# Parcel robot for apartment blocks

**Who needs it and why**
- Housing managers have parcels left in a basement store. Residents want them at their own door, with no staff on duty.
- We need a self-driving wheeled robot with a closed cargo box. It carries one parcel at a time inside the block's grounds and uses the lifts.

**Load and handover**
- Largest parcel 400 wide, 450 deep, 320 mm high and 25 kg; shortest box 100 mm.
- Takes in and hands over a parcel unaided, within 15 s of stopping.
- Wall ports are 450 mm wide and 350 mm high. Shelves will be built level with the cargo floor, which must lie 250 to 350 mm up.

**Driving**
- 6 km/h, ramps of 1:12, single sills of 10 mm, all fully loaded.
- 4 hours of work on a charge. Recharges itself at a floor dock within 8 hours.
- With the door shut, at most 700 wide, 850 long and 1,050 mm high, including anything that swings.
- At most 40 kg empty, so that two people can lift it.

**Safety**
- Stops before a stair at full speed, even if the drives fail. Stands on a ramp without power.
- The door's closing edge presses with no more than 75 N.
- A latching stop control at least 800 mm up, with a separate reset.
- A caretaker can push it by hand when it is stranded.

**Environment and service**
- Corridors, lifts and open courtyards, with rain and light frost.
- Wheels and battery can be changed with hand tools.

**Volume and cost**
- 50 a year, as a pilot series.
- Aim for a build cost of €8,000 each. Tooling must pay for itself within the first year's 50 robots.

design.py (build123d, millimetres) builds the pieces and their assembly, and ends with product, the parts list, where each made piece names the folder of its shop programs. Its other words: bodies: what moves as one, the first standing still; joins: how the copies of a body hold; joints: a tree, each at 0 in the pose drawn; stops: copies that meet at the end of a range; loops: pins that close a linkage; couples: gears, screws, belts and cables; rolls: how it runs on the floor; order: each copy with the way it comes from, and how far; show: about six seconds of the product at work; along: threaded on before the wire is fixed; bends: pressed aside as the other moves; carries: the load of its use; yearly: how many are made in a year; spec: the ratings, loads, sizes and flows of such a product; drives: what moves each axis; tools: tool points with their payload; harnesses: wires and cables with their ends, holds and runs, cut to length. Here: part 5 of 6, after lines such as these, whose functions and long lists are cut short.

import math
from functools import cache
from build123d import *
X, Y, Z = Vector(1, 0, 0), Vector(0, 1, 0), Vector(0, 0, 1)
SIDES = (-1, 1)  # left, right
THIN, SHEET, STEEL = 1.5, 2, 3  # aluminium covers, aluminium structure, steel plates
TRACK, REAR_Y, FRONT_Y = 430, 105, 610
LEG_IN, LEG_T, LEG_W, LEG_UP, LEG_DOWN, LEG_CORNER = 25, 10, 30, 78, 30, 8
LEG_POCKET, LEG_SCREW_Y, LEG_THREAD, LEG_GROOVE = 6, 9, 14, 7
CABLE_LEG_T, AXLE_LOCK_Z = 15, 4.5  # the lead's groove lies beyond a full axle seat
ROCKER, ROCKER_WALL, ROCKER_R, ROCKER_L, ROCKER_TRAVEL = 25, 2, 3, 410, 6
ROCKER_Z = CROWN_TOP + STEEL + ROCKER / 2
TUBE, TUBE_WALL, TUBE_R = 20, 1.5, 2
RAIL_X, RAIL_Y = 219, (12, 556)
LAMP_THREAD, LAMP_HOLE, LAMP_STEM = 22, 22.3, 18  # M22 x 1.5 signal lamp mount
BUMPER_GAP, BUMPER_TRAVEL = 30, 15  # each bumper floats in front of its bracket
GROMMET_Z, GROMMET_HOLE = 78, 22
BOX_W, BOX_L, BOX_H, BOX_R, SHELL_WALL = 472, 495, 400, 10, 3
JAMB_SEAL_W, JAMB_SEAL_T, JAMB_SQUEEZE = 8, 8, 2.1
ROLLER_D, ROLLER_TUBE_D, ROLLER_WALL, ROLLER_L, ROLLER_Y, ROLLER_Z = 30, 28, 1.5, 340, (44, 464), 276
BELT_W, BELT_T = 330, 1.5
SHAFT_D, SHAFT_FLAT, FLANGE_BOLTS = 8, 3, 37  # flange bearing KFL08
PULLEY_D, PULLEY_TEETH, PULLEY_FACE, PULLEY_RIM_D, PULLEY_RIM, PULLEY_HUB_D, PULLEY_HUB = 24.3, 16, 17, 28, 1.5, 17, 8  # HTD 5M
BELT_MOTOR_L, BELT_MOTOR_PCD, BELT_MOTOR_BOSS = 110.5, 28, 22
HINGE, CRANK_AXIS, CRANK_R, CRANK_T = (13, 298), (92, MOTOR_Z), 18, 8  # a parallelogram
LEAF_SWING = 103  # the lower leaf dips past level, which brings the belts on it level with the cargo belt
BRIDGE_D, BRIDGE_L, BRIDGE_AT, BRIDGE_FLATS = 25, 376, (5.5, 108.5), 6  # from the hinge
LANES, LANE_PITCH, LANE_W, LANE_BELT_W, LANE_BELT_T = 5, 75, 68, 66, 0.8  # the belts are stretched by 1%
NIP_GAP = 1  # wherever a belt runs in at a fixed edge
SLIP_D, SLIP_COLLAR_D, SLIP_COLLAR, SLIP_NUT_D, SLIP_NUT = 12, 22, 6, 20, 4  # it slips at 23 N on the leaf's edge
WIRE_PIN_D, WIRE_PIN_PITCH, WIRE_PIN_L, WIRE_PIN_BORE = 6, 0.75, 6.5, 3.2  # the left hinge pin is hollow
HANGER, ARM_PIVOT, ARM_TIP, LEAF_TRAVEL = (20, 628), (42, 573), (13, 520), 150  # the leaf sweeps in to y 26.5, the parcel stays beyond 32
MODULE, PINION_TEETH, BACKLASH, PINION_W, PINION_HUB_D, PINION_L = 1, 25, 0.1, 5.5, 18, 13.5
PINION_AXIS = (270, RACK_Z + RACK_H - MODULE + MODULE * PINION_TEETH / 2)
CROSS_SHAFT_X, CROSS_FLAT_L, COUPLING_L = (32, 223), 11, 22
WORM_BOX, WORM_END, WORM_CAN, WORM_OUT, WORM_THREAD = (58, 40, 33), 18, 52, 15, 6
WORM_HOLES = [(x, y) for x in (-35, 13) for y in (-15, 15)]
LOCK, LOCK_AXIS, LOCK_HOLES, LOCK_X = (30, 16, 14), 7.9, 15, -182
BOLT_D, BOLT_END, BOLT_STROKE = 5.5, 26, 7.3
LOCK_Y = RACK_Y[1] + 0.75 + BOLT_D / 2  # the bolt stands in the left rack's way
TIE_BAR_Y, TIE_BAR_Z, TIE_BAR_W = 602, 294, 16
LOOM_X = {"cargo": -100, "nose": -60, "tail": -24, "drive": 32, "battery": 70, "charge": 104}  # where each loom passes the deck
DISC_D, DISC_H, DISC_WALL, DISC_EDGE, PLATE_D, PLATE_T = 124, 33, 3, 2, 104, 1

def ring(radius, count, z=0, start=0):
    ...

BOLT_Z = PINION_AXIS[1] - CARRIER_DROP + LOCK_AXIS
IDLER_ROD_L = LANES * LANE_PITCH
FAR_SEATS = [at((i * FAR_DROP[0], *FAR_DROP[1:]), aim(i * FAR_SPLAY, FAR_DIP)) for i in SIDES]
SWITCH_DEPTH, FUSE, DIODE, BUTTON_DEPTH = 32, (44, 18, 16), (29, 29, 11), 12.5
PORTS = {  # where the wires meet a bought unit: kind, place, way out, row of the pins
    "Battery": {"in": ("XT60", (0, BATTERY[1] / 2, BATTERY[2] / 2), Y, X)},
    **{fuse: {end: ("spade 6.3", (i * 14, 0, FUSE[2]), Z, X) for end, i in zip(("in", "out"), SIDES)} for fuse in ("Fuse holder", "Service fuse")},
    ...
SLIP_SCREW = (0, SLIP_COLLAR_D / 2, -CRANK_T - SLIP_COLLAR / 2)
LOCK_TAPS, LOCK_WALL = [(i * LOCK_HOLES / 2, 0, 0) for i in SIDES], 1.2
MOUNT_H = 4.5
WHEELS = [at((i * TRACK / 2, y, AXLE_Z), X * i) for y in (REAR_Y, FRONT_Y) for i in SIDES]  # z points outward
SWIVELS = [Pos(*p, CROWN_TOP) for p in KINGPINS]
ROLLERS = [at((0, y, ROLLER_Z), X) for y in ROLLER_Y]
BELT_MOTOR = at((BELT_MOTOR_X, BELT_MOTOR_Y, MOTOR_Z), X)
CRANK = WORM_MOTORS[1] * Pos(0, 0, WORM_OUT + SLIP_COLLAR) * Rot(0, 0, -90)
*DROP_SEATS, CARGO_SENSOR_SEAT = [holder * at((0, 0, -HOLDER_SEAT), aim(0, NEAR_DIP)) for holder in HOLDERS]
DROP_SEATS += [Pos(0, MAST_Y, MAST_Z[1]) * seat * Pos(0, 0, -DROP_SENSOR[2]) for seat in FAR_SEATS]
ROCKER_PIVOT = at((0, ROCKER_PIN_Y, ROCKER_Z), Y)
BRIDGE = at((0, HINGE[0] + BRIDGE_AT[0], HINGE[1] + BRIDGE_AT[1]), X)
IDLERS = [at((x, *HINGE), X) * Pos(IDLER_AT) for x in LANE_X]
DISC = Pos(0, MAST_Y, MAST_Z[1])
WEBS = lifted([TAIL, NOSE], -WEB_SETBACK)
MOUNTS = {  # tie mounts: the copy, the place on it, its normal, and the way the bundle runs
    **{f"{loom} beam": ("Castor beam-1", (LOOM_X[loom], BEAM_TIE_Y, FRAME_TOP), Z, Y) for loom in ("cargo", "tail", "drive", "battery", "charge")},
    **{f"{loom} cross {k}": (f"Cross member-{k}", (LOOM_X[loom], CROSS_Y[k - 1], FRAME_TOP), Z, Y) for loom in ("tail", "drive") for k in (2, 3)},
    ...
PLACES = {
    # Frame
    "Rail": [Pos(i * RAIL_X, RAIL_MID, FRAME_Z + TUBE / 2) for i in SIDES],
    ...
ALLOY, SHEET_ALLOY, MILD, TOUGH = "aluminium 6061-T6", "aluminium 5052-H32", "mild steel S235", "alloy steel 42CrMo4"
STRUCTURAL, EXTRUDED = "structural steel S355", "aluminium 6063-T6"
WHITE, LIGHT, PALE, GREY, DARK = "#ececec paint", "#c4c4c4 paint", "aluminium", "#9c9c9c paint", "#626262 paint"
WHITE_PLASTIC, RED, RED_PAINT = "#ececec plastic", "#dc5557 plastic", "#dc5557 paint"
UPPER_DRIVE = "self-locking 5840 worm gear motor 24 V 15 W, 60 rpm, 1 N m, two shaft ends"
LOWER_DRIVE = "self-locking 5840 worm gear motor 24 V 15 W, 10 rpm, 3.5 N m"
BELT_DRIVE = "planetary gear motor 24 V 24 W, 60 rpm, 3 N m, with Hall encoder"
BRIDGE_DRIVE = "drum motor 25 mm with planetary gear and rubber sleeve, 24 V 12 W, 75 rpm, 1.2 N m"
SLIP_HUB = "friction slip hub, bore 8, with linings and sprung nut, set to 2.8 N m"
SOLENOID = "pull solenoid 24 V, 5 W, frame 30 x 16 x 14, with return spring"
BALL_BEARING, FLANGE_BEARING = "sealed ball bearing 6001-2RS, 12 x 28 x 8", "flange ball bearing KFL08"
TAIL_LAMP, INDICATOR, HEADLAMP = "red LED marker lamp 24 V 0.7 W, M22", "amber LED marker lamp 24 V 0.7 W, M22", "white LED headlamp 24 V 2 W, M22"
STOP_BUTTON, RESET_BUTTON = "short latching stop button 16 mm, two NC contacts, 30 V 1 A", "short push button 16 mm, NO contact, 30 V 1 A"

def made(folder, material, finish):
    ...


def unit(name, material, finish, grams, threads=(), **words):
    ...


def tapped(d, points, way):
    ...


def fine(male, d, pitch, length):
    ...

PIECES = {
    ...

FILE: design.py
    "Bumper carrier": made("bumper_carrier", "PA12", WHITE_PLASTIC),
    "Bumper pad": made("bumper_pad", "foam", "black rubber"),
    "Peg washer": unit("large washer 3.2 x 12 x 1", "steel", "zinc steel", 0.8),
    "Peg screw": {"bought": "TAPPING 2.9x9.5"},
    "Safety edge": unit("self-adhesive hollow safety edge 30 x 30, NC contact chain, opens in 1 mm, overtravel 15, 30 V 0.5 A", "rubber EPDM",
                        "black rubber", 25),
    "Radar": unit("60 GHz ranging radar 5 V 0.4 W, 120 degrees, 3 m, serial output", "ABS", "black plastic", 10),
    "Number panel": made("number_panel", "acrylic", WHITE_PLASTIC),
    "Tail lamp": unit(TAIL_LAMP, "PC", "#6a6a6a plastic", 22, fine(True, LAMP_THREAD, 1.5, -LAMP_STEM)),
    "Tail lamp lens": unit(TAIL_LAMP, "PC", "#d2504f plastic", 5),
    "Indicator": unit(INDICATOR, "PC", "#6a6a6a plastic", 22, fine(True, LAMP_THREAD, 1.5, -LAMP_STEM)),
    "Indicator lens": unit(INDICATOR, "PC", "#eec155 plastic", 5),
    "Headlamp": unit(HEADLAMP, "PC", "#6a6a6a plastic", 30, fine(True, LAMP_THREAD, 1.5, -LAMP_STEM)),
    "Headlamp lens": unit(HEADLAMP, "PC", "#c4c8bf plastic", 5),
    "Lamp nut": unit("nylon lock nut M22 x 1.5", "PA6", "black plastic", 2, fine(False, LAMP_THREAD, 1.5, 5)),
    "Drop sensor": unit("time-of-flight distance switch 5 V 0.1 W, range 2 m", "ABS", "black plastic", 2),
    "Sensor holder": made("sensor_holder", "PA12", "black plastic"),
    "Speaker": unit("sealed loudspeaker 40 mm, 32 ohm 0.5 W", "steel", "black paint", 20),
    # Cargo box
    "Liner left": made("liner_left", SHEET_ALLOY, LIGHT),
    "Liner right": made("liner_right", SHEET_ALLOY, LIGHT),
    "Bed": made("bed", SHEET_ALLOY, LIGHT),
    "Bed rib": made("bed_rib", SHEET_ALLOY, LIGHT),
    "Liner wall": made("liner_wall", SHEET_ALLOY, LIGHT),
    "Motor carrier": made("motor_carrier", SHEET_ALLOY, LIGHT),
    "Roof beam": made("roof_beam", SHEET_ALLOY, LIGHT),

    "Side guide": made("side_guide", "ABS", WHITE_PLASTIC),
    "Cargo screw": {"bought": "ISO7380 M5x10"},
    "Liner grommet": unit("open grommet 6 for hole 10", "rubber EPDM", "black rubber", 1),
    "Cargo shell": made("cargo_shell", "HDPE", RED),
    "Sill": made("sill", EXTRUDED, RED_PAINT),
    "Sill foot": made("sill_foot", SHEET_ALLOY, RED_PAINT),
    "Sill standoff": {"bought": "STANDOFF M4x8"},
    "Sill screw": {"bought": "ISO7380 M4x8"},
    "Jamb seal": made("jamb_seal", "foam", "#b4b4b4 rubber"),
    "Shell spacer": made("shell_spacer", "PA12", "black plastic"),
    "Grip": made("grip", "PA12", RED),
    "Grip nut": {"bought": "CLINCH M4"},
    "Grip screw": unit("button-head security screw M4 x 8, pinned socket", "stainless steel", "stainless steel", 1.1, fine(True, 4, 0.7, -8)),
    # Cargo belt
    "Roller tube": made("roller_tube", ALLOY, "aluminium"),
    "Roller lagging": unit("self-adhesive rubber roller tape, 0.5 mm", "rubber", "black rubber", 26),
    "Roller hub": made("roller_hub", ALLOY, "aluminium"),
    "Roller shaft": made("roller_shaft", TOUGH, "blackened steel"),
    "Flange bearing": unit(FLANGE_BEARING, "zinc", "zinc", 26),
    "Flange bearing ring": unit(FLANGE_BEARING, "steel", "steel", 6),
    "Bearing stud": {"bought": "STUD M4x12"},
    "Bearing screw": {"bought": "ISO7380 M4x12"},
    "Bearing nut": {"bought": "ISO10511 M4"},
    "Jack block": made("jack_block", ALLOY, "aluminium"),
    "Block screw": {"bought": "ISO7380 M4x12"},
    "Jack screw": {"bought": "ISO4026 M5x25"},
    "Jack nut": {"bought": "ISO4035 M5"},
    "Cargo belt": unit("fabric-backed conveyor belt 330 x 1.5, closed by a spiral lace and pin", "rubber", "#30343a rubber", 480, flexible=True),
    "Belt motor": unit(BELT_DRIVE, "steel", "zinc steel", 408, tapped(3, ring(BELT_MOTOR_PCD / 2, 4, start=45), -Z * 7)),
    "Belt motor shaft": unit(BELT_DRIVE, "steel", "steel", 12),
    "Belt bracket": made("belt_bracket", SHEET_ALLOY, "aluminium"),
    "Belt motor screw": {"bought": "ISO7380 M3x8"},
    "Pulley": unit("timing pulley HTD 5M, 16 teeth, 15 mm belt, bore 8", "aluminium", "aluminium", 24,
                   [thread for way in (X, Y) for thread in tapped(4, [(way * PULLEY_HUB_D + Z * PULLEY_HUB) / 2], -way * 4.5)]),
    "Pulley screw": {"bought": "ISO4026 M4x4"},
    "Pulley bush": unit("wrapped plain bush 6 x 8 x 10", "bronze", "bronze", 1.5),
    "Pulley stub": made("pulley_stub", "stainless steel 303", "stainless steel"),
    "Stub screw": {"bought": "ISO7380 M4x6"},
    "Toothed belt": unit("toothed belt 230-5M-15", "rubber", "black rubber", 11, flexible=True),
    "Guard left": made("guard_left", "PA12", "black plastic"),
    "Guard right": made("guard_right", "PA12", "black plastic"),
    "Guard screw": {"bought": "TAPPING 2.9x9.5"},
    # Door
    "Lower leaf": made("lower_leaf", SHEET_ALLOY, LIGHT),
    "Bridge motor": unit(BRIDGE_DRIVE, "steel", "steel", 250),
    "Bridge roller": unit(BRIDGE_DRIVE, "aluminium", "#30343a rubber", 110),
    "Bridge bed": made("bridge_bed", "PA12", WHITE_PLASTIC),
    "Bridge idler": made("bridge_idler", "acetal (POM)", "white plastic"),
    "Idler rod": made("idler_rod", "stainless steel 303", "stainless steel"),
    "Bridge belt": unit("elastic conveyor belt 66 x 0.8, grip face and gliding back, welded endless", "TPU", "#30343a rubber", 14, flexible=True),
    "Ramp left": made("ramp_left", "PA12", WHITE_PLASTIC),
    "Ramp right": made("ramp_right", "PA12", WHITE_PLASTIC),
    "Upper leaf": made("upper_leaf", SHEET_ALLOY, LIGHT),
    "Door arm": made("door_arm", "stainless steel 304", "stainless steel"),
    "Door link": made("door_link", "stainless steel 304", "stainless steel"),
    "Pivot pin": made("pivot_pin", "stainless steel 303", "stainless steel"),
    "Pivot screw": {"bought": "ISO7380 M4x6"},
    "Wire pin": {**made("wire_pin", "stainless steel 303", "stainless steel"), "threads": fine(True, WIRE_PIN_D, WIRE_PIN_PITCH, WIRE_PIN_L)},
    "Pin nut": {"bought": "ISO4035 M6x0.75"},
    "Hinge bush": made("hinge_bush", "phosphor bronze", "bronze"),
    "Pivot bush": made("pivot_bush", "acetal (POM)", "white plastic"),
    "Leaf pivot": {"bought": "STANDOFF M4x4"},
    "Leaf washer": unit("large washer 4.3 x 12 x 1", "steel", "zinc steel", 0.8),
    "Leaf screw": {"bought": "ISO7380 M4x5"},
    "Link pivot": {"bought": "STANDOFF M3x4"},
    "Link screw": unit("wafer-head screw M3 x 4", "steel", "zinc steel", 0.4, fine(True, 3, 0.5, -4)),
    "Crank screw": unit("low-head stepped screw 4 x 2.5, M3 x 6", "steel", "zinc steel", 1, fine(True, 3, 0.5, -6)),
    "Stop pin": made("stop_pin", "stainless steel 303", "stainless steel"),
    "Stop screw": {"bought": "ISO7380 M4x6"},
    "Crank": made("crank", ALLOY, "aluminium"),
    "Slip hub": unit(SLIP_HUB, "steel", "zinc steel", 19, tapped(4, [SLIP_SCREW], -Y * 7) + fine(True, SLIP_D, 1, -SLIP_NUT - 1.5)),
    "Slip nut": unit(SLIP_HUB, "steel", "zinc steel", 6, fine(False, SLIP_D, 1, -SLIP_NUT)),
    "Upper motor": unit(UPPER_DRIVE, "zinc", "zinc", 390, tapped(4, WORM_HOLES, -Z * WORM_THREAD)),
    "Upper motor shaft": unit(UPPER_DRIVE, "steel", "steel", 24),
    "Lower motor": unit(LOWER_DRIVE, "zinc", "zinc", 390, tapped(4, WORM_HOLES, -Z * WORM_THREAD)),
    "Lower motor shaft": unit(LOWER_DRIVE, "steel", "steel", 19),
    "Worm bracket": made("worm_bracket", SHEET_ALLOY, "aluminium"),
    "Worm washer": {"bought": "ISO7089 M4"},
    "Worm screw": {"bought": "ISO7380 M4x8"},
    "Foot nut": {"bought": "CLINCH M4"},
    "Foot screw": {"bought": "ISO7380 M4x6"},
    "Coupling": unit("rigid set-screw coupling 8 x 8, 16 x 22, 6 N m", "steel", "blackened steel", 25,
                     tapped(4, [(0, SHAFT_D, i * COUPLING_L / 4) for i in SIDES], -Y * 4)),
    "Cross shaft": made("cross_shaft", "stainless steel 303", "stainless steel"),
    "Shaft clip": {"bought": "DIN6799 7"},
    "Pinion": made("pinion", "brass C360", "brass"),
    "Set screw": {"bought": "ISO4026 M4x5"},
    "Rack": made("rack", "acetal (POM)", "white plastic"),
    "Hanger pin": unit("pin 5 x 12, grooved over half its length, ISO 8741", "steel", "steel", 1.8),
    "Track": made("track", ALLOY, "aluminium"),
    "Track standoff": {"bought": "STANDOFF M3x8"},
    "Track screw": {"bought": "ISO7380 M3x8"},
    "Door lock": unit(SOLENOID, "steel", "zinc steel", 24.5, tapped(3, LOCK_TAPS, Z * LOCK_WALL)),
    "Lock bolt": unit(SOLENOID, "steel", "steel", 6),
    "Lock screw": {"bought": "ISO7045 M3x3"},
    "Magnet": {"bought": "MAGNET 4x3"},
    "Crank magnet": {"bought": "MAGNET 6x3"},
    "End switch": unit("self-adhesive reed switch with leads, 30 V 0.2 A", "ABS", "black plastic", 2),
    "Door sensor": unit("time-of-flight distance switch 5 V 0.1 W, range 0.5 m", "ABS", "black plastic", 2),
    "Cargo sensor": unit("time-of-flight sensor 5 V 0.3 W, 8 x 8 zones in 60 x 60 degrees, serial output", "ABS", "black plastic", 2),
    "Parcel": unit("parcel carton 400 x 450 x 320", "card", "#b98f5a paint", 500, prop=True),
    # Front housing and electronics
    "Deck post": made("deck_post", ALLOY, "aluminium"),
    "Deck": made("deck", SHEET_ALLOY, "black paint"),
    "Deck coaming": made("deck_coaming", "PA12", "black plastic"),
    "Deck seal": made("deck_seal", "foam", "black rubber"),
    "Foot washer": unit("extra large washer 5.5 x 18 x 2, ISO 7094", "steel", "zinc steel", 3.6),
    "Post screw": {"bought": "ISO7380 M5x14"},
    "Stand": made("stand", SHEET_ALLOY, "aluminium"),
    "Stand roof": made("stand_roof", SHEET_ALLOY, "aluminium"),
    "Mast brace": made("mast_brace", SHEET_ALLOY, "aluminium"),
    "Tie bar": made("tie_bar", SHEET_ALLOY, "aluminium"),
    "Board standoff": {"bought": "STANDOFF M3x10"},
    "Controller board": made("controller_board", "FR4", "green plastic"),
    "Power board": made("power_board", "FR4", "green plastic"),
    "Board screw": {"bought": "ISO7380 M3x8"},
    "Computer": unit("fanless embedded computer 12 V 15 W, with USB, serial, CAN and Ethernet", "aluminium", "black paint", 520),
    "Router": unit("wireless router 12 V 4 W, with built-in aerials", "ABS", "#3c4450 plastic", 120),
    "Unit nut": {"bought": "CLINCH M4"},
    "Unit screw": {"bought": "ISO7380 M4x6"},
    "Roof seal": made("roof_seal", "foam", "black rubber"),
    "Housing half": made("housing_half", "ASA", WHITE_PLASTIC),
    "Housing lug": made("housing_lug", "PA12", WHITE_PLASTIC),
    "Lug magnet": {"bought": "MAGNET 10x3"},
    "Housing block": made("housing_block", "PA12", WHITE_PLASTIC),
    "Block insert": {"bought": "INSERT M4x8"},
    "Housing screw": {"bought": "ISO7380 M4x8"},
    "Lamp cup": made("lamp_cup", "PA12", WHITE_PLASTIC),
    "Cup nut": {"bought": "CLINCH M3"},
    "Cup screw": {"bought": "ISO4762 M3x50"},
    "LED module": unit("round amber LED module 24 V 1 W", "aluminium", "white paint", 9),
    "LED screw": {"bought": "TAPPING 2.2x6.5"},
    "Amber dome": made("amber_dome", "PC", "#f0c355 plastic"),
    # Mast
    "Mast": made("mast", EXTRUDED, "#d6d6d6 paint"),
    "Mast nut": unit("blind rivet nut M3, flush head", "steel", "zinc steel", 0.7, tapped(3, [(0, 0, 0)], -Z * 7)),
    "Mast clamp": made("mast_clamp", "PA12", "black plastic"),
    "Clamp screw": {"bought": "TAPPING 4.2x13"},
    "Pinch screw": {"bought": "ISO4762 M4x25"},
    "Pinch nut": {"bought": "ISO10511 M4"},
    "Camera pod": made("camera_pod", "PA12", "black plastic"),
    "Pod screw": {"bought": "ISO7380 M3x10"},
    "Camera": unit("USB stereo camera module 5 V 1.5 W, baseline 70", "ABS", "#6f6f6f plastic", 22),
    "Camera screw": {"bought": "TAPPING 2.2x6.5"},
    "Lens panel": made("lens_panel", "acrylic", "black plastic"),
    "Upper ring": made("upper_ring", "acrylic", "#d6d6d6 plastic"),
    "Lower ring": made("lower_ring", "acrylic", "#d6d6d6 plastic"),
    "Disc base": made("disc_base", "PA12", "#6f6f6f plastic"),
    "Scanner": unit("flat 360 degree laser scanner 5 V 1.5 W", "ABS", "black plastic", 40),
    "Scanner screw": {"bought": "TAPPING 2.2x6.5"},
    "Disc lug": made("disc_lug", "PA12", "black plastic"),
    "Disc insert": {"bought": "INSERT M3x4"},
    "Disc screw": {"bought": "ISO7380 M3x8"},
    "Sensor disc": made("sensor_disc", "acrylic", "#6f6f6f plastic"),
    "Button plate": made("button_plate", "acrylic", "black plastic"),
    "Stop button": unit(STOP_BUTTON, "PA6", "#d6d6d6 plastic", 10, fine(True, 16, 1, -BUTTON_DEPTH)),
    "Stop cap": unit(STOP_BUTTON, "PA6", "#808080 plastic", 2),
    "Reset button": unit(RESET_BUTTON, "PA6", "#d6d6d6 plastic", 8, fine(True, 16, 1, -BUTTON_DEPTH)),
    "Reset cap": unit(RESET_BUTTON, "PA6", "#808080 plastic", 1),
    "Button nut": unit("thin nut M16 x 1", "brass", "nickel", 3, fine(False, 16, 1, 3)),
    "Tie mount": unit("self-adhesive cable tie mount 16 x 16", "PA6", "black plastic", 0.6),
}


# ---- What moves, and what holds together

def copies(*names):
    return [f"{name}-{k + 1}" for name in names for k in range(len(PLACES[name]))]


def share(k, count, *names):
    """The k-th of so many equal shares of these pieces' copies."""
    return [copy for name in names for n, copy in enumerate(copies(name)) if n * count // len(PLACES[name]) == k - 1]


def joined(kind, firsts, seconds):
    """Deals the first copies out evenly to the second."""
    return [[copy, seconds[k * len(seconds) // len(firsts)], kind] for k, copy in enumerate(firsts)]


def hinge(name, on, point, axis=X, **words):
    return {"name": name, "type": "hinge", "on": on, "moves": name, "at": Vector(point), "axis": axis, **words}


WHEEL_NAMES = ["left wheel", "right wheel", "left castor wheel", "right castor wheel"]
SWIVEL_NAMES = ["left swivel", "right swivel"]
IDLER_NAMES = [f"bridge idler {k + 1}" for k in range(LANES)]
LINERS = ["Liner left-1", "Liner right-1"]
MOTOR_CORE = ("Motor axle", "Stator", "Winding", "Encoder board", "Brake magnet")
MOTOR_ROTOR = ("Magnet ring", "Encoder ring", "Brake disc")
ROLLER = ("Roller tube", "Roller lagging", "Roller hub", "Roller shaft")
RACK_RATIO = math.radians(MODULE * PINION_TEETH / 2)  # mm a degree
PINION_TURN = LEAF_TRAVEL / RACK_RATIO
UNLOCKED = {"lock bolt": BOLT_STROKE}
RAISED = {**UNLOCKED, "upper leaf drive": PINION_TURN}
OPEN = {**RAISED, "lower leaf drive": LEAF_SWING}
HANDOVER = 596
ROLLER_TURN, BRIDGE_TURN = (math.degrees(HANDOVER / radius) for radius in (ROLLER_D / 2 + BELT_T, BRIDGE_D / 2 + LANE_BELT_T))
ROCKER_SWING = math.degrees(ROCKER_TRAVEL / (RAIL_X + TUBE / 2 - TUBE_R))
BUMPER_NAMES = ["tail bumper", "nose bumper"]
BRACKETS = ["Tail bracket-1", "Nose bracket-1"]

BODIES = {
    "chassis": ["Rail-1"],
    "rocker": copies("Rocker", "Rocker hub", "Rocker bush", "Fork plate", "Fork nut", "Fork bolt", "Rear crown", "Cable leg", "Axle set screw", *MOTOR_CORE)
    + share(1, 3, "Fork leg", "Axle screw") + share(1, 2, "Leg screw", "Bearing inner"),
    **{name: share(k, 4, "Tyre", "Hub shell", "Hub cover", "Hub screw", "Hub seal", "Lip seal", "Bearing outer") + share(k, 2, *MOTOR_ROTOR)
       for k, name in enumerate(WHEEL_NAMES, 1)},
    **{name: share(k, 2, "Castor crown", "Front axle", "Kingpin", "Kingpin screw", "Swivel bearing inner", "Swivel spacer", "Swivel cap", "Swivel screw")
       + share(k + 2, 4, "Leg screw", "Bearing inner") + share(k + 2, 6, "Fork leg", "Axle screw") + share(k + 4, 6, "Fork leg", "Axle screw")
       for k, name in enumerate(SWIVEL_NAMES, 1)},
    "tail bumper": copies("Tail bumper", "Number panel", "Tail lamp", "Tail lamp lens", "Indicator", "Indicator lens") + copies("Lamp nut")[:4]
    + share(1, 2, "Bumper carrier", "Peg washer", "Peg screw"),
    "nose bumper": copies("Nose bumper", "Headlamp", "Headlamp lens") + copies("Lamp nut")[4:6] + share(2, 2, "Bumper carrier", "Peg washer", "Peg screw"),
    "lock bolt": ["Lock bolt-1"],
    "upper leaf drive": copies("Upper motor shaft", "Coupling", "Cross shaft", "Shaft clip", "Pinion") + copies("Set screw")[:6],
    "racks": copies("Rack", "Hanger pin") + ["Magnet-1"],
    "upper leaf": copies("Upper leaf", "Leaf pivot", "Leaf washer", "Leaf screw"),
    "door arms": copies("Door arm") + share(1, 2, "Pivot bush"),  # two arms that swing alike, tied by the leaf
    "lower leaf drive": ["Lower motor shaft-1", "Slip hub-1", "Slip nut-1", "Crank-1", "Set screw-9", "Crank magnet-1", "Crank screw-1"],
    "door link": ["Door link-1"],
    "lower leaf": copies("Lower leaf", "Bridge motor", "Bridge bed", "Idler rod", "Bridge belt", "Ramp left", "Ramp right", "Hinge bush", "Link pivot",
                         "Link screw"),
    "bridge roller": ["Bridge roller-1"],
    **{name: [idler] for name, idler in zip(IDLER_NAMES, copies("Bridge idler"))},
    "belt drive": ["Belt motor shaft-1", "Pulley-2", "Pulley bush-1", "Set screw-8", "Pulley screw-2"],
    "rear roller": share(1, 2, *ROLLER) + ["Pulley-1", "Set screw-7", "Pulley screw-1"] + copies("Flange bearing ring")[::2],
    "front roller": share(2, 2, *ROLLER) + copies("Flange bearing ring")[1::2],
    "parcel": ["Parcel-1"],
}

JOINS = [
    # Frame and rocker are MIG welded; the sill is TIG welded; underbody, liner and stand are spot welded.
    # Machine screws without a lock nut are set with thread locker.
    *[[rail, other, "weld"] for rail in copies("Rail") for other in copies("Cross member", "Castor beam")],
    *joined("weld", copies("Fork plate", "Rocker hub"), ["Rocker-1"]),
    *joined("press", copies("Rocker bush"), ["Rocker hub-1"]),
    *joined("weld", copies("Rear tub", "Front tub"), ["Battery bay-1"]),
    *[[side, other, "weld"] for side in LINERS for other in copies("Bed", "Liner wall", "Motor carrier", "Roof beam")],
    *joined("weld", copies("Beam rib"), ["Castor beam-1"]),
    ["Bed rib-1", "Bed-1", "weld"],
    *joined("weld", copies("Sill foot"), ["Sill-1"]),
    *joined("weld", copies("Tie bar", "Stand roof", "Mast brace"), ["Stand-1"]),
    *joined("crimp", copies("Mast nut"), ["Mast-1"]),
    *joined("crimp", copies("Rivet nut")[:8], copies("Rail")),
    *joined("crimp", copies("Rivet nut")[8:14], copies("Rail")),
    *joined("crimp", copies("Rivet nut")[14:18], ["Cross member-1"]),
    *joined("crimp", copies("Rivet nut")[18:22], copies("Cross member")[1:]),
    *joined("crimp", copies("Rivet nut")[22:], ["Castor beam-1"]),
    *joined("glue", copies("Tyre"), copies("Hub shell")),
    *[[f"{part}-{2 * k - n}", f"{seat}-{k}", "press"] for part in ("Bearing outer", "Lip seal") for k in (1, 2, 3, 4) for n,
      seat in enumerate(("Hub cover", "Hub shell"))],
    *joined("press", copies("Swivel bearing outer"), copies("Swivel housing")),
    *joined("press", copies("Bearing inner", "Swivel bearing inner"), copies("Motor axle", "Front axle", "Kingpin")),  # push fits against a shoulder
    *[[f"{part}-{k}", f"{seat}-{k}", "glue"] for k in (1, 2) for part, seat in zip(MOTOR_ROTOR, ("Hub shell", "Hub cover", "Hub shell"))],
    *joined("press", copies("Cover nut"), copies("Battery bay", "Battery bay", "Rear tub", "Front tub")),
    *joined("press", copies("Fork nut"), copies("Fork plate")),
    *joined("press", copies("Sill standoff"), copies("Sill foot")),
    *joined("glue", copies("Charge contact"), ["Dock block-1"]),  # epoxy, which seals them and keeps them from turning
    ["Number panel-1", "Tail bumper-1", "glue"],
    *joined("glue", copies("Bumper carrier"), copies("Tail bumper", "Nose bumper")),
    *[join for name in ("Bumper pad", "Safety edge", "Radar") for join in joined("glue", copies(name), BRACKETS)],
    *joined("glue", copies("Deck coaming", "Deck seal"), ["Deck-1"]),
    *joined("glue", copies("Pod cap"), copies("Side band")),
    *joined("glue", copies("Sensor holder"), ["Cross member-1"] * 2 + ["Castor beam-1"] * 2 + ["Liner wall-1"]),
    *joined("glue", copies("Drop sensor"), copies("Sensor holder")[:4] + ["Disc base-1"] * 2),
    ["Cargo sensor-1", "Sensor holder-5", "glue"],
    *joined("glue", copies("Door sensor"), ["Liner left-1"]),
    *joined("glue", copies("Shell spacer"), LINERS),
    ["Speaker-1", "Castor beam-1", "glue"],
    *[join for name in ("Grip nut", "Bearing stud", "Track standoff") for join in joined("press", copies(name), LINERS)],
    *joined("glue", copies("Jamb seal", "Side guide"), LINERS * 2),  # elastic tape
    *joined("glue", copies("Roller hub"), copies("Roller tube")),
    *joined("glue", copies("Roller lagging"), copies("Roller tube")),
    *joined("press", copies("Roller hub"), copies("Roller shaft")),
    *joined("press", copies("Flange bearing ring"), copies("Roller shaft", "Roller shaft")),  # pushed on and locked by their own grub screws
    ["Pulley bush-1", "Pulley-2", "press"],
    *joined("press", copies("Pivot bush"), copies("Door arm") + LINERS),
    *joined("press", copies("Hinge bush", "Link pivot"), ["Lower leaf-1"]),
    *joined("glue", copies("Ramp left", "Ramp right", "Bridge bed"), ["Lower leaf-1"]),  # elastic tape
    ["Idler rod-1", "Bridge bed-1", "glue"],
    *joined("press", copies("Leaf pivot"), ["Upper leaf-1"]),
    *joined("press", copies("Hanger pin"), copies("Rack")),
    *joined("press", copies("Foot nut"), copies("Worm bracket", "Belt bracket")),
    ["Magnet-1", "Rack-1", "press"],
    ["Crank magnet-1", "Crank-1", "glue"],
    *joined("glue", copies("End switch"), ["Track-1", "Liner left-1"]),
    *joined("press", copies("Board standoff", "Cup nut", "Unit nut"), ["Stand-1"]),
    ["Roof seal-1", "Stand roof-1", "glue"],
    *[join for name in ("Housing lug", "Housing block") for join in joined("glue", copies(name), copies("Housing half"))],
    *joined("glue", copies("Lug magnet"), copies("Housing lug")),
    *joined("press", copies("Block insert", "Disc insert"), copies("Housing block", "Disc lug")),  # knurled, and melted in
    *joined("clamp", copies("Mast clamp"), ["Mast-1"]),
    *joined("glue", copies("Amber dome"), copies("Lamp cup")),  # silicone, which peels off for service
    *joined("glue", copies("Lens panel"), copies("Camera pod")),  # sealing tape
    *joined("glue", copies("Upper ring", "Lower ring"), copies("Lens panel", "Lens panel")),
    ["Disc base-1", "Mast-1", "glue"],
    *joined("glue", copies("Disc lug"), ["Sensor disc-1"]),
    *joined("glue", copies("Tie mount"), [mount[0] for mount in MOUNTS.values()]),
]

JOINTS = [
    hinge("rocker", "chassis", ROCKER_PIVOT.position, Y, range=[-ROCKER_SWING, ROCKER_SWING], holds_by="load"),
    *[hinge(name, "chassis", place.position, Z) for name, place in zip(SWIVEL_NAMES, SWIVELS)],
    *[hinge(name, on, place.position, -X) for name, on, place in zip(WHEEL_NAMES, ["rocker", "rocker", *SWIVEL_NAMES], WHEELS)],
    *[{"name": name, "type": "slide", "on": "chassis", "moves": name, "at": web.position, "axis": -Y * i, "range": [0, BUMPER_TRAVEL]}
      for name, web, i in zip(BUMPER_NAMES, WEBS, SIDES)],
    {"name": "lock bolt", "type": "slide", "on": "chassis", "moves": "lock bolt", "at": [LOCK_X, LOCK_Y, BOLT_Z], "axis": X, "range": [0, BOLT_STROKE]},
    hinge("upper leaf drive", "chassis", (0, *PINION_AXIS), range=[0, PINION_TURN], after=UNLOCKED),
    {"name": "racks", "type": "slide", "on": "chassis", "moves": "racks", "at": [0, *HANGER], "axis": Y, "range": [0, LEAF_TRAVEL], "after": UNLOCKED},
    hinge("upper leaf", "racks", (0, *HANGER)),
    hinge("door arms", "chassis", (0, *ARM_PIVOT)),
    hinge("lower leaf drive", "chassis", CRANK.position, range=[0, LEAF_SWING], after=RAISED),
    hinge("door link", "lower leaf drive", PLACES["Crank screw"][0].position),
    hinge("lower leaf", "chassis", (0, *HINGE)),
    hinge("bridge roller", "lower leaf", BRIDGE.position),
    *[hinge(name, "lower leaf", place.position) for name, place in zip(IDLER_NAMES, IDLERS)],
    hinge("belt drive", "chassis", BELT_MOTOR.position),
    hinge("rear roller", "chassis", ROLLERS[0].position),
    hinge("front roller", "chassis", ROLLERS[1].position),
    # The parcel only lies on the belt, which carries it by friction
    {"name": "parcel", "type": "slide", "on": "chassis", "moves": "parcel", "at": PLACES["Parcel"][0].position, "axis": -Y, "range": [0, HANDOVER],
     "after": OPEN, "comes_out": True, "lifts_off": True},
]


# ---- Order of assembly

def put(names, way, travel=40):
    return {"put": [names] if isinstance(names, str) else names, "from": way, "travel": travel}


def group(name, first, *steps):
    return {"group": name, "steps": [{"put": [first] if isinstance(first, str) else first}, *steps]}


def sideways(name, way=1, travel=40):
    """The left copies from the left and the right ones from the right; with way -1, from the middle."""
    return [put(share(k, 2, name), X * i * way, travel) for k, i in enumerate(SIDES, 1)]


def mounts_on(*hosts):
    return [put(f"Tie mount-{k}", normal, 10) for k, (host, _, normal, _) in enumerate(MOUNTS.values(), 1) if host in hosts]


def bearing(k, name="Bearing"):
    return [f"{name} outer-{k}", f"{name} inner-{k}"]


def fork_steps(k):
    """A wheel in its fork: 1 and 2 are driven, 3 and 4 are castors."""
    out, driven = X * SIDES[(k - 1) % 2], k <= 2
    cover = group(f"cover {k}", f"Hub cover-{k}", put(bearing(2 * k), out), put(f"Hub seal-{k}", out), *[put(f"Encoder ring-{k}", out)] * driven)
    if driven:
        inside = [put(f"Brake disc-{k}", -out, 50), put(f"Magnet ring-{k}", -out, 50), put(share(k, 2, *MOTOR_CORE), -out, 70)]
        inner_leg = [put(f"Cable leg-{k}", -out), put(f"Axle set screw-{k}", -Z), put(f"Rear crown-{k}", Z)]
    else:
        inside = [put(f"Front axle-{k - 2}", -out, 70)]
        inner_leg = [put(f"Fork leg-{k + 2}", -out), put(f"Axle screw-{k + 2}", -out),
                     group(f"crown {k}", f"Castor crown-{k - 2}", put(f"Kingpin-{k - 2}", Z), put(f"Kingpin screw-{k - 2}", -Z)), put(f"@crown {k}", Z)]
    return group(f"fork {k}", f"Hub shell-{k}", put(f"Tyre-{k}", out, 60), put(bearing(2 * k - 1), -out, 50), *inside, cover, put(f"@cover {k}", -out),
                 put(share(k, 4, "Hub screw"), -out), put(f"Lip seal-{2 * k - 1}", out), put(f"Lip seal-{2 * k}", -out),
                 put(f"Fork leg-{k}", out), put(f"Axle screw-{k}", out), *inner_leg, put(share(k, 4, "Leg screw"), Z))


def swivel_steps(k):
    return [group(f"swivel {k}", f"Swivel housing-{k}", put(bearing(2 * k, "Swivel bearing"), -Z), put(f"Swivel spacer-{k}", Z, 70),
                  put(bearing(2 * k - 1, "Swivel bearing"), Z)),
            put(f"@swivel {k}", Z), put(share(k, 2, "Swivel bolt"), Z), put(share(k, 2, "Swivel nut"), -Z)]


def roller_steps(k):
    pulley = [put("Pulley-1", X, 60), put("Set screw-7", Z), put("Pulley screw-1", Y),
              {"put": ["Toothed belt-1"], "in_place": "threaded"}] * (k == 1)  # the endless belt is hung on over the shaft's free end
    return [group(f"roller {k}", f"Roller shaft-{k}", put(f"Roller hub-{2 * k - 1}", -X, 80), put(f"Roller tube-{k}", X, 420),
                  put(f"Roller hub-{2 * k}", X, 80), {"put": [f"Roller lagging-{k}"], "in_place": "wound"}, *pulley),
            put(f"@roller {k}", Y * SIDES[k - 1], 70)]


def bumper_steps(k, lamps, nuts):
    name, out = BUMPER_NAMES[k - 1], Y * SIDES[k - 1]
    skin = group(f"{name} skin", f"{name.capitalize()}-1", put(share(k, 2, "Bumper carrier"), -out),
                 *[put(share(n, 2, lamp, lamp + " lens"), out) for lamp in lamps for n in (1, 2)], put(nuts, -out))
    return [group(name, BRACKETS[k - 1], *mounts_on(BRACKETS[k - 1]), put(share(k, 2, "Bumper pad", "Safety edge"), out), put(f"Radar-{k}", -out),
                  skin, put(f"@{name} skin", out), put(share(k, 2, "Peg washer"), -out), put(share(k, 2, "Peg screw"), -out)),
            put(f"@{name}", out, 70)]


def pod_steps(k):
    out = Y * SIDES[k - 1]
    return [put(share(k, 2, name), out, 50) for name in ("Camera pod", "Pod screw", "Camera", "Camera screw", "Lens panel", "Upper ring", "Lower ring")]


def housing_steps(k):
    out = Y * SIDES[k - 1]
    blocks = [step for n in (2 * k - 1, 2 * k) for step in (group(f"block {n}", f"Housing block-{n}", put(f"Block insert-{n}", -Z)),
                                                            put(f"@block {n}", -out, 90))]
    return [group(f"half {k}", f"Housing half-{k}", *blocks, put(share(k, 2, "Housing lug"), -out), put(share(k, 2, "Lug magnet"), -out)),
            put(f"@half {k}", out, 100), put(share(k, 2, "Housing screw"), -Z)]


def worm_steps(k, motor):
    return [put(share(k, 3, "Foot nut"), Z, 10), put(copies(motor, motor + " shaft"), X), put(share(k, 2, "Worm washer"), -X),
            put(share(k, 2, "Worm screw"), -X)]


def pivot_steps(k, side):
    return [put(f"Pivot pin-{k}", -X * side, 15), put(f"Pivot screw-{k}", X * side)]


CRANK_DRIVE = ["Worm bracket-2", "Lower motor-1", "Door link-1", *BODIES["lower leaf drive"], *share(2, 3, "Foot nut"),
               *share(2, 2, "Worm washer", "Worm screw")]
CARGO_STEPS = group(
    "cargo unit", "Liner left-1", group("bed", "Bed-1", put("Bed rib-1", -Z)), put("@bed", X), put(copies("Liner wall", "Motor carrier", "Roof beam"), X),
    put("Liner right-1", X),
    *sideways("Grip nut", -1), *sideways("Bearing stud", -1), *sideways("Track standoff", -1), *sideways("Stop pin", -1), *sideways("Stop screw"),
    put("Pivot bush-3", X), put("Pivot bush-4", -X), put("Liner grommet-1", -X, 10), *mounts_on("Liner left-1", "Liner wall-1", "Motor carrier-1"),
    group("cargo sensor", "Sensor holder-5", put("Cargo sensor-1", Plane(CARGO_SENSOR_SEAT).z_dir)), put("@cargo sensor", -Y),
    put(copies("Door lock", "Lock bolt"), X), put(copies("Lock screw"), -Z),
    group("rack drive", "Worm bracket-1", *worm_steps(1, "Upper motor")), put("@rack drive", Z, 60), put(share(1, 3, "Foot screw"), -Z),
    group("crank drive", "Worm bracket-2", *worm_steps(2, "Lower motor"),
          put("Slip hub-1", -X), put("Set screw-9", Plane(CRANK).y_dir), put("Crank-1", -X), put("Slip nut-1", -X), put("Crank magnet-1", -X),
          put("Door link-1", -X), put("Crank screw-1", -X)),
    {"put": ["@crank drive"], "path": [Z * 10, -Y * 170]},
    group("belt drive", "Belt bracket-1", put(share(3, 3, "Foot nut"), Z, 10), put(copies("Belt motor", "Belt motor shaft"), -X),
          put(copies("Belt motor screw"), X),
          group("motor pulley", "Pulley-2", put("Pulley bush-1", X)),  # pressed on the bench, with the pulley's hub on the anvil
          put("@motor pulley", X), put("Set screw-8", Z), put("Pulley screw-2", Y), put("Pulley stub-1", X)),
    *roller_steps(1), *roller_steps(2),
    {"put": ["@belt drive"], "path": [-X * 30, Z * 10, -Y * 170]},  # its pulley goes into the hanging belt, and the slots then tension it
    put(share(3, 3, "Foot screw"), -Z), put("Stub screw-1", X),
    *[put(share(k, 4, "Flange bearing", "Flange bearing ring"), X * SIDES[k > 2]) for k in (1, 2, 3, 4)],
    *sideways("Bearing screw", -1, 20), *sideways("Bearing nut"),
    *[step for k, i in enumerate(SIDES, 1) for step in (group(f"jack {k}", f"Jack block-{k}", put(f"Jack screw-{k}", -Y), put(f"Jack nut-{k}", Y)),
                                                        put(f"@jack {k}", X * i))],
    *sideways("Block screw", -1, 20), {"put": ["Cargo belt-1"], "in_place": "threaded"},
    group("lanes", "Idler rod-1", *[group(f"lane {k}", f"Bridge bed-{k}", put(f"Bridge idler-{k}", Y)) for k in range(1, LANES + 1)],
          *[put(f"@lane {k}", X, IDLER_ROD_L + 20) for k in range(1, LANES + 1)]),
    group("lower leaf", "Lower leaf-1", *sideways("Hinge bush"), put("Link pivot-1", -X), put(copies("Bridge motor", "Bridge roller"), Y),
          {"put": ["@lanes"], "path": [Y * NIP_GAP / 2, -Z * 10, Y * 40]}, {"put": copies("Bridge belt"), "in_place": "threaded"}),
    {**put("@lower leaf", -Y, 60), "aside": {copy: X * SHEET for copy in CRANK_DRIVE}},  # still loose, the drive slides its link on to the leaf's pivot
    put("Wire pin-1", X, 15), put("Pin nut-1", -X), *pivot_steps(3, 1), put("Link screw-1", X, 15), put(share(2, 3, "Foot screw"), -Z),
    *[{"put": [guard], "path": [Z * 20, (Y - X * i) * 20, Z * 180, -Y * 150]} for guard, i in zip(copies("Guard left", "Guard right"), SIDES)],
    *sideways("Guard screw"),
    *[group(f"sill foot {k}", f"Sill foot-{k}", put(share(k, 2, "Sill standoff"), -X * i)) for k, i in enumerate(SIDES, 1)],
    group("sill", "Sill-1", put("@sill foot 1", -X), put("@sill foot 2", X)), {"put": ["@sill"], "path": [-Y * 12, -Z * 10, -Y * 60]}, *sideways("Sill screw"),
    *[{"put": [ramp], "path": [-X * i * 8, Y * 30]} for ramp, i in zip(copies("Ramp left", "Ramp right"), SIDES)],
    *[{"put": [guide], "path": [-X * i * 40, Z * 160, -Y * 470]} for guide, i in zip(copies("Side guide"), SIDES)],
    *[group(f"arm {k}", f"Door arm-{k}", put(f"Pivot bush-{k}", X * i)) for k, i in enumerate(SIDES, 1)],
    group("upper leaf", "Upper leaf-1", *sideways("Leaf pivot"), put("@arm 1", X), put("@arm 2", -X), *sideways("Leaf washer", -1),
          *sideways("Leaf screw", -1)),
    put("@upper leaf", -Y, 60), *pivot_steps(1, -1), *pivot_steps(2, 1),
    *[step for k, i in enumerate(SIDES, 1) for step in (group(f"rack {k}", f"Rack-{k}", put(f"Hanger pin-{k}", -X * i), *[put("Magnet-1", -X)] * (k == 1)),
                                                        put(f"@rack {k}", X * i))],
    *sideways("Coupling"), *sideways("Cross shaft", 1, 210), put(copies("Shaft clip"), Z), *sideways("Pinion"),
    put(copies("Set screw")[:6], Z), *sideways("Track"), *sideways("Track screw"),
    *sideways("Shell spacer"), put(copies("End switch", "Door sensor"), -X))

ORDER = [
    {"put": ["Rail-1"]}, put(copies("Cross member"), X), put("Rail-2", X), put("Castor beam-1", Y), put(copies("Beam rib"), -Z),
    put(copies("Rivet nut")[:8] + copies("Rivet nut")[18:22], -Z), put(copies("Rivet nut")[8:18] + copies("Rivet nut")[22:], Z),
    group("rocker", "Rocker-1", put("Rocker hub-1", Y, 100), put(copies("Fork plate"), -Z), put(copies("Fork nut"), Z, 10),
          put("Rocker bush-1", -Y), put("Rocker bush-2", Y)),
    put("@rocker", -Z), put("Rocker pin-1", -Y, 200), put(copies("Rocker clip"), Z),
    group("underbody", "Battery bay-1", put("Rear tub-1", -Y), put("Front tub-1", Y), put(copies("Cover nut"), Z, 10), put("Bay grommet-1", Y, 10),
          {"put": ["Wheel driver-1"], "path": [Z * 10, -Y * 150]}, put(copies("Driver screw"), -Z),
          put(copies("Fuse holder", "Service fuse", "Charge diode"), Z, 140), put(copies("Fuse screw", "Diode screw"), -Z),
          put("Main switch-1", X), put("Lamp nut-7", -X), put(copies("Service socket", "Release switch"), X), put(copies("Button nut")[2:], -X),
          put("Dock block-1", -Z), put(copies("Dock screw"), Z),
          put(copies("Charge contact"), -Z), put(copies("Contact washer"), Z), put(copies("Contact screw"), Z),
          *mounts_on("Rear tub-1", "Front tub-1", "Battery bay-1")),
    put("@underbody", -Z), put(copies("Bay screw"), -Z), *swivel_steps(1), *swivel_steps(2),
    *[step for k in (1, 2, 3, 4) for step in (fork_steps(k), put(f"@fork {k}", -Z, 170))],
    put(copies("Fork bolt"), -Z), put(copies("Swivel cap"), Z), put(copies("Swivel screw"), Z), put("Speaker-1", Z),
    *[step for k, seat in enumerate(DROP_SEATS[:4], 1)
      for step in (group(f"drop {k}", f"Sensor holder-{k}", put(f"Drop sensor-{k}", Plane(seat).z_dir)), put(f"@drop {k}", -Z, 10))],
    put(copies("Deck post"), Z), put(share(1, 2, "Post screw"), -Z),
    *bumper_steps(1, ("Tail lamp", "Indicator"), copies("Lamp nut")[:4]), put("Number panel-1", -Y), *bumper_steps(2, ("Headlamp",), copies("Lamp nut")[4:6]),
    put(copies("Bumper screw"), Z, 100), *mounts_on("Castor beam-1", *copies("Cross member")), put("Deck-1", Z), put(copies("Deck coaming", "Deck seal"), Z),
    group("stand", "Stand-1", *sideways("Cup nut", -1), put(copies("Mast brace", "Board standoff", "Unit nut"), -Y), put("Tie bar-1", Y, 110),
          put("Stand roof-1", Z),
          *mounts_on("Stand-1", "Stand roof-1")),
    put("@stand", Z), *[{"put": names, "path": [Z * 43, Y * 110]} for names in (copies("Foot washer"), share(2, 2, "Post screw"))],
    put(copies("Controller board", "Power board", "Computer", "Router", "Mast clamp"), Y, 110), put(copies("Board screw", "Unit screw"), Y),
         put(copies("Clamp screw"), -Y),
    group("mast", "Mast-1", *[put(share(k, 2, "Mast nut"), Y * i) for k, i in enumerate(SIDES, 1)]),
    put("@mast", Z, 100), put(copies("Pinch screw"), Y), {"put": copies("Pinch nut"), "path": [-Y * 10, X * 15, Y * 90]}, put("Roof seal-1", Z, 240),
    put("Battery-1", X, 400), put(copies("Battery screw"), -Z), *housing_steps(1),
    CARGO_STEPS, put("@cargo unit", Z, 120), *[{"put": share(k, 2, "Cargo screw"), "path": [Z * 100, X * i * 50]} for k, i in enumerate(SIDES, 1)],
    *[{"put": [band], "path": [X * i * 2 - Y * 4.5, X * i * 60]} for band, i in zip(copies("Side band"), SIDES)],  # they slip under the nose's wings
    put(copies("Band screw"), -Z, 15), put(copies("Pod cap"), Z),  # the cargo unit's plug lies behind the left band
    *sideways("Jamb seal"), {"put": ["Cargo shell-1"], "path": [-Y * (JAMB_SQUEEZE + 0.3), Z * 420]},
    *sideways("Grip"), *sideways("Grip screw"),
    *sideways("Lamp cup"), *sideways("Cup screw", 1, 70), *sideways("LED module"), *sideways("LED screw"), *sideways("Amber dome"),
    *pod_steps(1), *pod_steps(2),
    group("scanner", "Disc base-1", put("Scanner-1", Z), put(copies("Scanner screw"), Z),
          *[put(f"Drop sensor-{k}", -Plane(seat).z_dir, 15) for k, seat in enumerate(FAR_SEATS, 5)]),
    put("@scanner", Z),
    *[group(f"lug {k}", f"Disc lug-{k}", put(f"Disc insert-{k}", -Z)) for k in (1, 2)],
    group("disc", "Sensor disc-1", put("@lug 1", -Z), put("@lug 2", -Z), put("Button plate-1", Z), put(copies("Stop button", "Stop cap"), Z),
          put(copies("Reset button", "Reset cap"), Z), put(copies("Button nut")[:2], -Z)),
    put("@disc", Z), put(copies("Disc screw"), -Z), *housing_steps(2),
    *sideways("Side cover", 1, 80), put("End cover-1", -Y, 60), put("End cover-2", Y, 80), put(copies("Cover screw"), -Z, 20),
    {**put("Parcel-1", -Y, 520),
     "aside": {copy: (Z - Y) * BOX_H for body in ("upper leaf", "lower leaf", "bridge roller", *IDLER_NAMES) for copy in BODIES[body]}},
]

# ---- Wiring

def drop_inputs(*numbers):
    """Each sensor has an input of its own, which it pulls low while it sees floor: a broken wire reads as a drop."""
    return {f"Drop sensor-{k}": ["+5V", f"DROP_{k}", "GND"] for k in numbers}

LOOMS = {  # what hangs on each of the controller's sockets, with its nets in the order of the pins
    "tail": {"Tail lamp-1": ["LAMPS", "LIGHTS"], "Tail lamp-2": ["LAMPS", "LIGHTS"], "Indicator-1": ["LAMPS", "LEFT"], "Indicator-2": ["LAMPS", "RIGHT"],
             **drop_inputs(1, 2), "Wheel driver-1": ["CAN_H", "CAN_L", "GND"], "Radar-1": ["+5V", "RANGE_1", "GND"],
             "Safety edge-1": ["COILS", "TAIL_EDGE"], "Safety edge-2": ["TAIL_EDGE", "EDGES"]},
    "nose": {"Headlamp-1": ["LAMPS", "LIGHTS"], "Headlamp-2": ["LAMPS", "LIGHTS"], **drop_inputs(3, 4), "Speaker-1": ["+5V", "TONE"],
             "Safety edge-3": ["EDGES", "NOSE_EDGE"], "Safety edge-4": ["NOSE_EDGE", "ARMED"], "Radar-2": ["+5V", "RANGE_2", "GND"]},
    "cargo": {"Upper motor-1": ["UPPER_A", "UPPER_B"], "Lower motor-1": ["LOWER_A", "LOWER_B"],
              "Belt motor-1": ["BELT_A", "BELT_B", "+3V3", "GND", "ENC_A", "ENC_B"],
              **{f"End switch-{k}": [net, "GND"] for k, net in enumerate(("UPPER_SHUT", "UPPER_OPEN", "LOWER_SHUT", "LOWER_OPEN"), 1)},
              "Door lock-1": ["LAMPS", "LOCK"], "Bridge motor-1": ["BRIDGE_A", "BRIDGE_B"], "Door sensor-1": ["+5V", "DOORWAY", "GND"],
              "Door sensor-2": ["+5V", "SILL", "GND"], "Cargo sensor-1": ["+5V", "CARGO", "GND"]},
    "ears": {"LED module-1": ["LAMPS", "LEFT"], "LED module-2": ["LAMPS", "RIGHT"]},
    "mast": drop_inputs(5, 6),
}
SOCKETS = {**{loom: sum(loads.values(), []) for loom, loads in LOOMS.items()}, "link": ["+24V", "VAUX", "GND", "COILS", "MAIN", "DROPPED", "SENSE_MID"],
           "can": ["CAN_H", "CAN_L", "GND"], "stop": ["LATCH", "COIL1", "LATCH", "COIL2", "RESET", "LATCH"],
           "brakes": ["SAFE", "GND", "FREE"], "release": ["KEY", "HOLD", "FREE"]}
DISC_WIRES = (DISC * Rot(0, 0, -30) * Pos(DISC_D / 2 - DISC_WALL - 1.7, 0, 15)).position  # they cross the scan here, to one side, and shade 3 degrees
CARGO_PLUG = {"by": "DF11 2x16", "at": [-172, 500, 216], "row": X}
BRIDGE_PLUG = {"by": "JST SM 2", "at": [-218, 105, 322], "row": Z, "after": "End switch-1"}


def on_unit(copy, port="in"):
    name, k = copy.rsplit("-", 1)
    place, (kind, point, out, row) = PLACES[name][int(k) - 1], PORTS[name][port]
    turn = lambda way: (place * Pos(way)).position - place.position
    return {"on": copy, "by": kind, "at": (place * Pos(point)).position, "out": turn(out), "row": turn(row)}


def on_board(name, ref):
    return {"board": f"{name} board-1", "ref": ref}


def ties(d, *names):
    """Holds for a bundle of that diameter: on tie mounts, or by a loom's name on the tie bar."""
    def tie(name):
        if name in LOOM_X:
            return {"tie": "Tie bar-1", "at": [LOOM_X[name], TIE_BAR_Y + d / 2 + 0.2, TIE_BAR_Z], "along": Z}
        _, point, normal, along = MOUNTS[name]
        return {"tie": f"Tie mount-{list(MOUNTS).index(name) + 1}", "at": Vector(point) + normal * (MOUNT_H + d / 2 + 0.2), "along": along}
    return {name: tie(name) for name in names}


def harness(name, after, ends, holds, runs, wires=(), cables=()):
    return {"name": name, "after": after, "ends": ends, "holds": holds, "runs": runs, "wires": list(wires), "cables": list(cables)}


def covered(cover, *via):
    return {"via": list(via), "cover": cover}


def wire_for(net):
    if net[:-2] in ("UPPER", "LOWER", "BELT"):
        return f"AWG22 {'orange' if net.endswith('A') else 'violet'}", 1
    if net.startswith("BRIDGE"):
        return f"AWG26 PTFE {'orange' if net.endswith('A') else 'violet'}", 0.6
    colours = {"GND": "black", "LAMPS": "red", "+5V": "orange", "+3V3": "brown", "CAN_H": "yellow", "CAN_L": "green"}
    return f"AWG26 {colours.get(net, 'white')}", 0.2


def loom(name, plug, after, holds, runs, ends=()):
    """From one plug to all that hangs on it."""
    pins = [(net, f"{copy}.{k}") for copy, nets in LOOMS[name].items() for k, net in enumerate(nets, 1)]
    return harness(f"{name.capitalize()} loom", after, {"plug": plug, **{copy: on_unit(copy) for copy in LOOMS[name]}, **dict(ends)}, holds, runs,
                   [[net, f"plug.{k}", pin, *wire_for(net)] for k, (net, pin) in enumerate(pins, 1)])


def pair(plus, first, second, size, amps, pins=(1, 2)):
    return [[net, f"{first}.{pin}", f"{second}.{pin}", f"{size} {colour}", amps] for net, pin, colour in zip((plus, "GND"), pins, ("red", "black"))]


def control_wires(socket, first, second):
    colours = {"GND": "black", "FREE": "blue", "KEY": "orange"}
    return [[net, f"{first}.{k}", f"{second}.{k}", f"AWG24 {colours.get(net, 'red')}", 0.9] for k, net in enumerate(SOCKETS[socket], 1)]


def link(name, net, first, second, *way):
    """One wire of the charge input, in the front tub."""
    return harness(name, "Contact screw-1", {"first": first, "second": second}, {}, [["first", *way, "second"]],
                   [[net, "first.1", "second.1", "AWG18 silicone red", 3]])


def ring_lug(k):
    return {"on": f"Contact screw-{k}", "by": "ring M4", "at": PLACES["Contact screw"][k - 1].position, "out": Y, "row": Z}


HUB_CORES = [(net, f"{colour} 1 mm2", 5) for net, colour in zip("UVW", ("yellow", "green", "blue"))] + [
    (net, colour, 0.3) for net, colour in zip(("+5V", "GND", "HALL_U", "HALL_V", "HALL_W", "ENC_A", "ENC_B", "BRAKE+", "BRAKE-"),
                                              ("red", "black", "yellow", "green", "blue", "white", "grey", "brown", "violet"))]

# Rails
#   VBAT   battery, 25.6 V, through the 15 A fuse and the main switch: Battery lead and Fuse link
#   DOCK   3 A from the belly contacts, or from the service socket through its 5 A fuse, each by a diode of its own, so that neither makes the other live:
#          Dock, Service and Diode links. Then through the main switch's second pole, the Charge lead, F3 and D1 to VBAT; with the switch off, all is dead.
#          A charger or spare pack on the socket works door and brakes if the battery is flat or its fuse has blown.
#   VM     VBAT through relays K1 and K2 in series, 8 A, 12 A at peak: Drive lead to the wheel driver, whose chopper holds it under 31 V; D8 clips spikes
#   VAUX   VM through F2, 5 A: Board link to the controller's H-bridges
#   +24V   VBAT through F1, 5 A: converters, and LAMPS through a 0.75 A polyfuse
#   LIVE   +24V through F4, 1.5 A, the release switch and the stop relays K3 and K4: their own hold, and VM's precharge through 22 ohm, 1.3 A at most
#   SAFE   LIVE through the run relays K5 and K6: the brakes' supply and the driver's torque enable, Drive lead
#   FREE   +24V through F4 and the release switch's other way (Charge lead): it lifts the brakes with LIVE, VM and SAFE dead, to push the robot by hand
#   +12V   converter on the power board, 3 A: Computer lead 1.3 A, Router lead 0.3 A
#   +5V    converter on the controller, 2 A: microcontroller, distance sensors, radars, speaker; +3V3 from it, 0.8 A: CAN, inertial sensor, inputs, encoder
# Loads and inputs
#   hub motors (phases 5 A, 12 A at peak) with their Hall sensors, encoders and spring brakes: the wheel driver's two channels and brake outputs, Hub leads 1 and 2
#   upper leaf, lower leaf, belt and bridge roller (limited to 0.43, 0.4, 1 and 0.6 A): U1 to U3 and U8 of the controller; Cargo lead and Cargo loom
#   belt encoder, four end switches, two door sensors and the cargo sensor: its inputs, the same way. Before a leaf moves, the belt runs the parcel to the
#   front wall. No leaf shuts while a beam is broken or the cargo sensor sees anything on sill or leaf; it and the lower beam tell that a parcel came or went.
#   The lower leaf's own ramp covers the lower beam in its last 15 degrees: there the beam doesn't count, and is tested at each closing.
#   door lock (0.2 A, only until the rack has passed the bolt): Q4 of the controller, from LAMPS; Cargo lead and Cargo loom
#   tail lamps and headlamps: Q1; indicators and side lamps: Q2 and Q3; speaker: Q5; Tail, Nose and Ears looms
#   six drop sensors: one input each on U9; two radars: the microcontroller's serial inputs; Tail, Nose and Mast looms
#   CAN runs from the computer (CAN lead) past the controller to the wheel driver (Tail loom); both ends terminate it
#   cameras and scanner: the computer's ports, Camera leads and Scanner lead. There is no fan.
#   stop button: one contact drops K1 and K3, the other K2 and K4 (Stop lead). LIVE and SAFE fall, whatever the motors feed back: the torque goes, the brakes
#   close, and only the reset button brings them back. K3 to K6 are force-guided: a welded K3 or K4 blocks the reset, a welded K5 or K6 shows on DROPPED.
#   The controller closes K1 and K2 (Q7) only once VM is precharged and the node between them reads dead.
#   safety edges: they and Q6 lie in the return of K5 and K6, which don't hold themselves. A bump or a reboot stops the wheels alone, and the controller arms
#   them again. To creep away from what it touches, it bridges that bumper's edges: for 3 s at a time, and never both bumpers'.
HARNESSES = [
    harness("Battery lead", "Battery-1", {"cell": on_unit("Battery-1"), "fuse": on_unit("Fuse holder-1"), "switch": on_unit("Main switch-1", "out"),
                                          "board": on_board("Power", "J1")},
            {"bay": {"at": [0, 500, GROMMET_Z], "along": Y}, **ties(3.7, "battery wall"), **ties(7.4, "battery beam", "battery")},
            [["cell", 75, "bay"], ["bay", 90, [-22, 535, 98], "fuse"], ["bay", 85, [20, 514, 88], "battery wall", 130, [55, 518, 165], [64, 540, 194],
                                                                        "battery beam"],
             ["switch", 130, [50, 525, 145], [70, 540, 192], "battery beam"], ["battery beam", 120, [70, 604, 220], "battery", 60, [70, 616, 322], "board"]],
            [["VBAT", "cell.2", "fuse.1", "AWG14 silicone red", 14], ["VBAT", "switch.1", "board.2", "AWG14 silicone red", 14],
             ["GND", "cell.1", "board.1", "AWG14 silicone black", 14]]),
    harness("Fuse link", "Lamp nut-7", {"fuse": on_unit("Fuse holder-1", "out"), "switch": on_unit("Main switch-1")}, {},
            [["fuse", 95, "switch"]], [["VBAT", "fuse.1", "switch.1", "AWG14 silicone red", 14]]),
    link("Dock link", "PAD", ring_lug(1), on_unit("Charge diode-1", "dock"), 65, [-32, 614, 68]),
    link("Service link", "FUSED", on_unit("Service fuse-1", "out"), on_unit("Charge diode-1", "socket"), 80, [13, 574, 88]),
    link("Diode link", "SOURCE", on_unit("Charge diode-1", "out"), on_unit("Main switch-1", "charge in"), 130, [25, 580, 104], [44, 540, 104]),
    harness("Charge lead", "Battery-1", {"minus": ring_lug(2), "socket": on_unit("Service socket-1"), "fuse": on_unit("Service fuse-1"),
                                         "switch": on_unit("Main switch-1", "charge out"), "key": on_unit("Release switch-1"),
                                         "board": on_board("Power", "J3"), "relays": on_board("Power", "J9")},
            {"dock": {"at": [82, 572, 88], "along": Z}, **ties(4.9, "charge wall", "charge beam", "charge")},
            [["minus", 85, [55, 602, 54], "dock"], ["socket", 33, "dock"], ["fuse", 46, "dock"], ["key", 100, [82, 530, 72], [96, 560, 96], "charge wall"],
             ["switch", 90, [56, 545, 116], [85, 562, 104], "charge wall"],
             ["dock", 44, "charge wall", 110, [101, 548, 165], [103, 544, 190], "charge beam", 120, [104, 603, 220], "charge", 52, [104, 608, 322], "board"],
             ["charge", 60, [116, 600, 324], "relays"]],
            [["DOCK", "switch.1", "board.2", "AWG18 silicone red", 3], ["SERVICE", "socket.2", "fuse.1", "AWG18 silicone red", 3],
             *[["GND", "minus.1", f"{end}.1", "AWG18 silicone black", 3] for end in ("board", "socket")], *control_wires("release", "relays", "key")]),
    harness("Drive lead", "Battery-1", {"board": {**on_board("Power", "J2"), "keyed": "J1 is male, J2 female"}, "driver": on_unit("Wheel driver-1", "power"),
                                        "relays": on_board("Power", "J8"), "enable": on_unit("Wheel driver-1", "safe")},
            ties(7.8, "drive", "drive beam", "drive cross 3", "drive cross 2"),
            [["board", 60, [32, 616, 322], "drive"], covered("ties", "drive", 120, [32, 604, 220], "drive beam", 78, "drive cross 3", 317, "drive cross 2"),
             ["drive cross 2", 155, [30, 140, 170], "driver"], ["relays", 105, [14, 606, 350], [18, 610, 322], "drive"],
             ["drive cross 2", 165, [44, 140, 165], "enable"]],
            pair("VM", "board", "driver", "AWG14 silicone", 10, (2, 1)) + control_wires("brakes", "relays", "enable")),
    *[harness(f"Hub lead {k}", "Fork bolt-1", {"motor": on_unit(f"Motor axle-{k}"),
                                               "driver": {**on_unit("Wheel driver-1", f"motor {k}"), "keyed": "each lead reaches only its own side"}},
              {"leg": {"tie": f"Cable leg-{k}", "at": [i * ((TRACK + LEG_GROOVE) / 2 - LEG_IN - CABLE_LEG_T), REAR_Y, 120], "along": Z},
               "rocker": {"tie": "Rocker-1", "at": [i * 125, REAR_Y, ROCKER_Z - ROCKER / 2 - 3.5], "along": X}},
              [["motor", 45.3, [i * 176, REAR_Y, 98], "leg", 81, [i * 165, REAR_Y, 152], "rocker", 130, [i * 80, 118, 145], "driver"]],
              cables=[{"kind": "12x0.14 motor cable", "d": 6.5, "from": "motor", "to": "driver",
                       "cores": [[net, str(n), str(n), *rest] for n, (net, *rest) in enumerate(HUB_CORES, 1)]}])
      for k, i in enumerate(SIDES, 1)],
    loom("tail", on_board("Controller", "J1"), "Battery-1",
         {**ties(6.4, "tail", "tail beam", "tail cross 3", "tail cross 2", "tail end"), **ties(3.2, "lamps -1", "lamps 1"), **ties(2.1, "rear -1", "rear 1")},
         [["plug", 60, [-24, 602, 322], "tail"],
          covered("braid", "tail", 120, [-24, 604, 220], "tail beam", 78, "tail cross 3", 317, "tail cross 2", 195, [-24, 140, 172], [-24, 105, 148],
                  [-24, 58, 152], "tail end"),
          covered("twisted", "tail cross 2", 165, [-36, 150, 170], [-36, 130, 120], "Wheel driver-1"), ["tail end", 110, [-50, 24, 222], "lamps -1"],
          ["tail end", 150, [20, 30, 218], "lamps 1"], ["tail end", 80, [-14, 40, 232], "Radar-1"],
          ["tail end", 115, [-60, 36, 226], [-85, 30, 244], "Safety edge-1"], ["tail end", 160, [30, 36, 226], [85, 30, 244], "Safety edge-2"],
          *[[f"lamps {i}", length, [i * x, y, z], f"{name}-{k}"] for k, i in enumerate(SIDES, 1)
            for name, length, x, y, z in (("Tail lamp", 85, 140, 18, 222), ("Indicator", 135, 180, 24, 224))],
          *[[f"lamps {i}", 95, [i * 130, 26, 220], f"rear {i}", 55, [i * 150, 28, 160], f"Drop sensor-{k}"] for k, i in enumerate(SIDES, 1)]]),
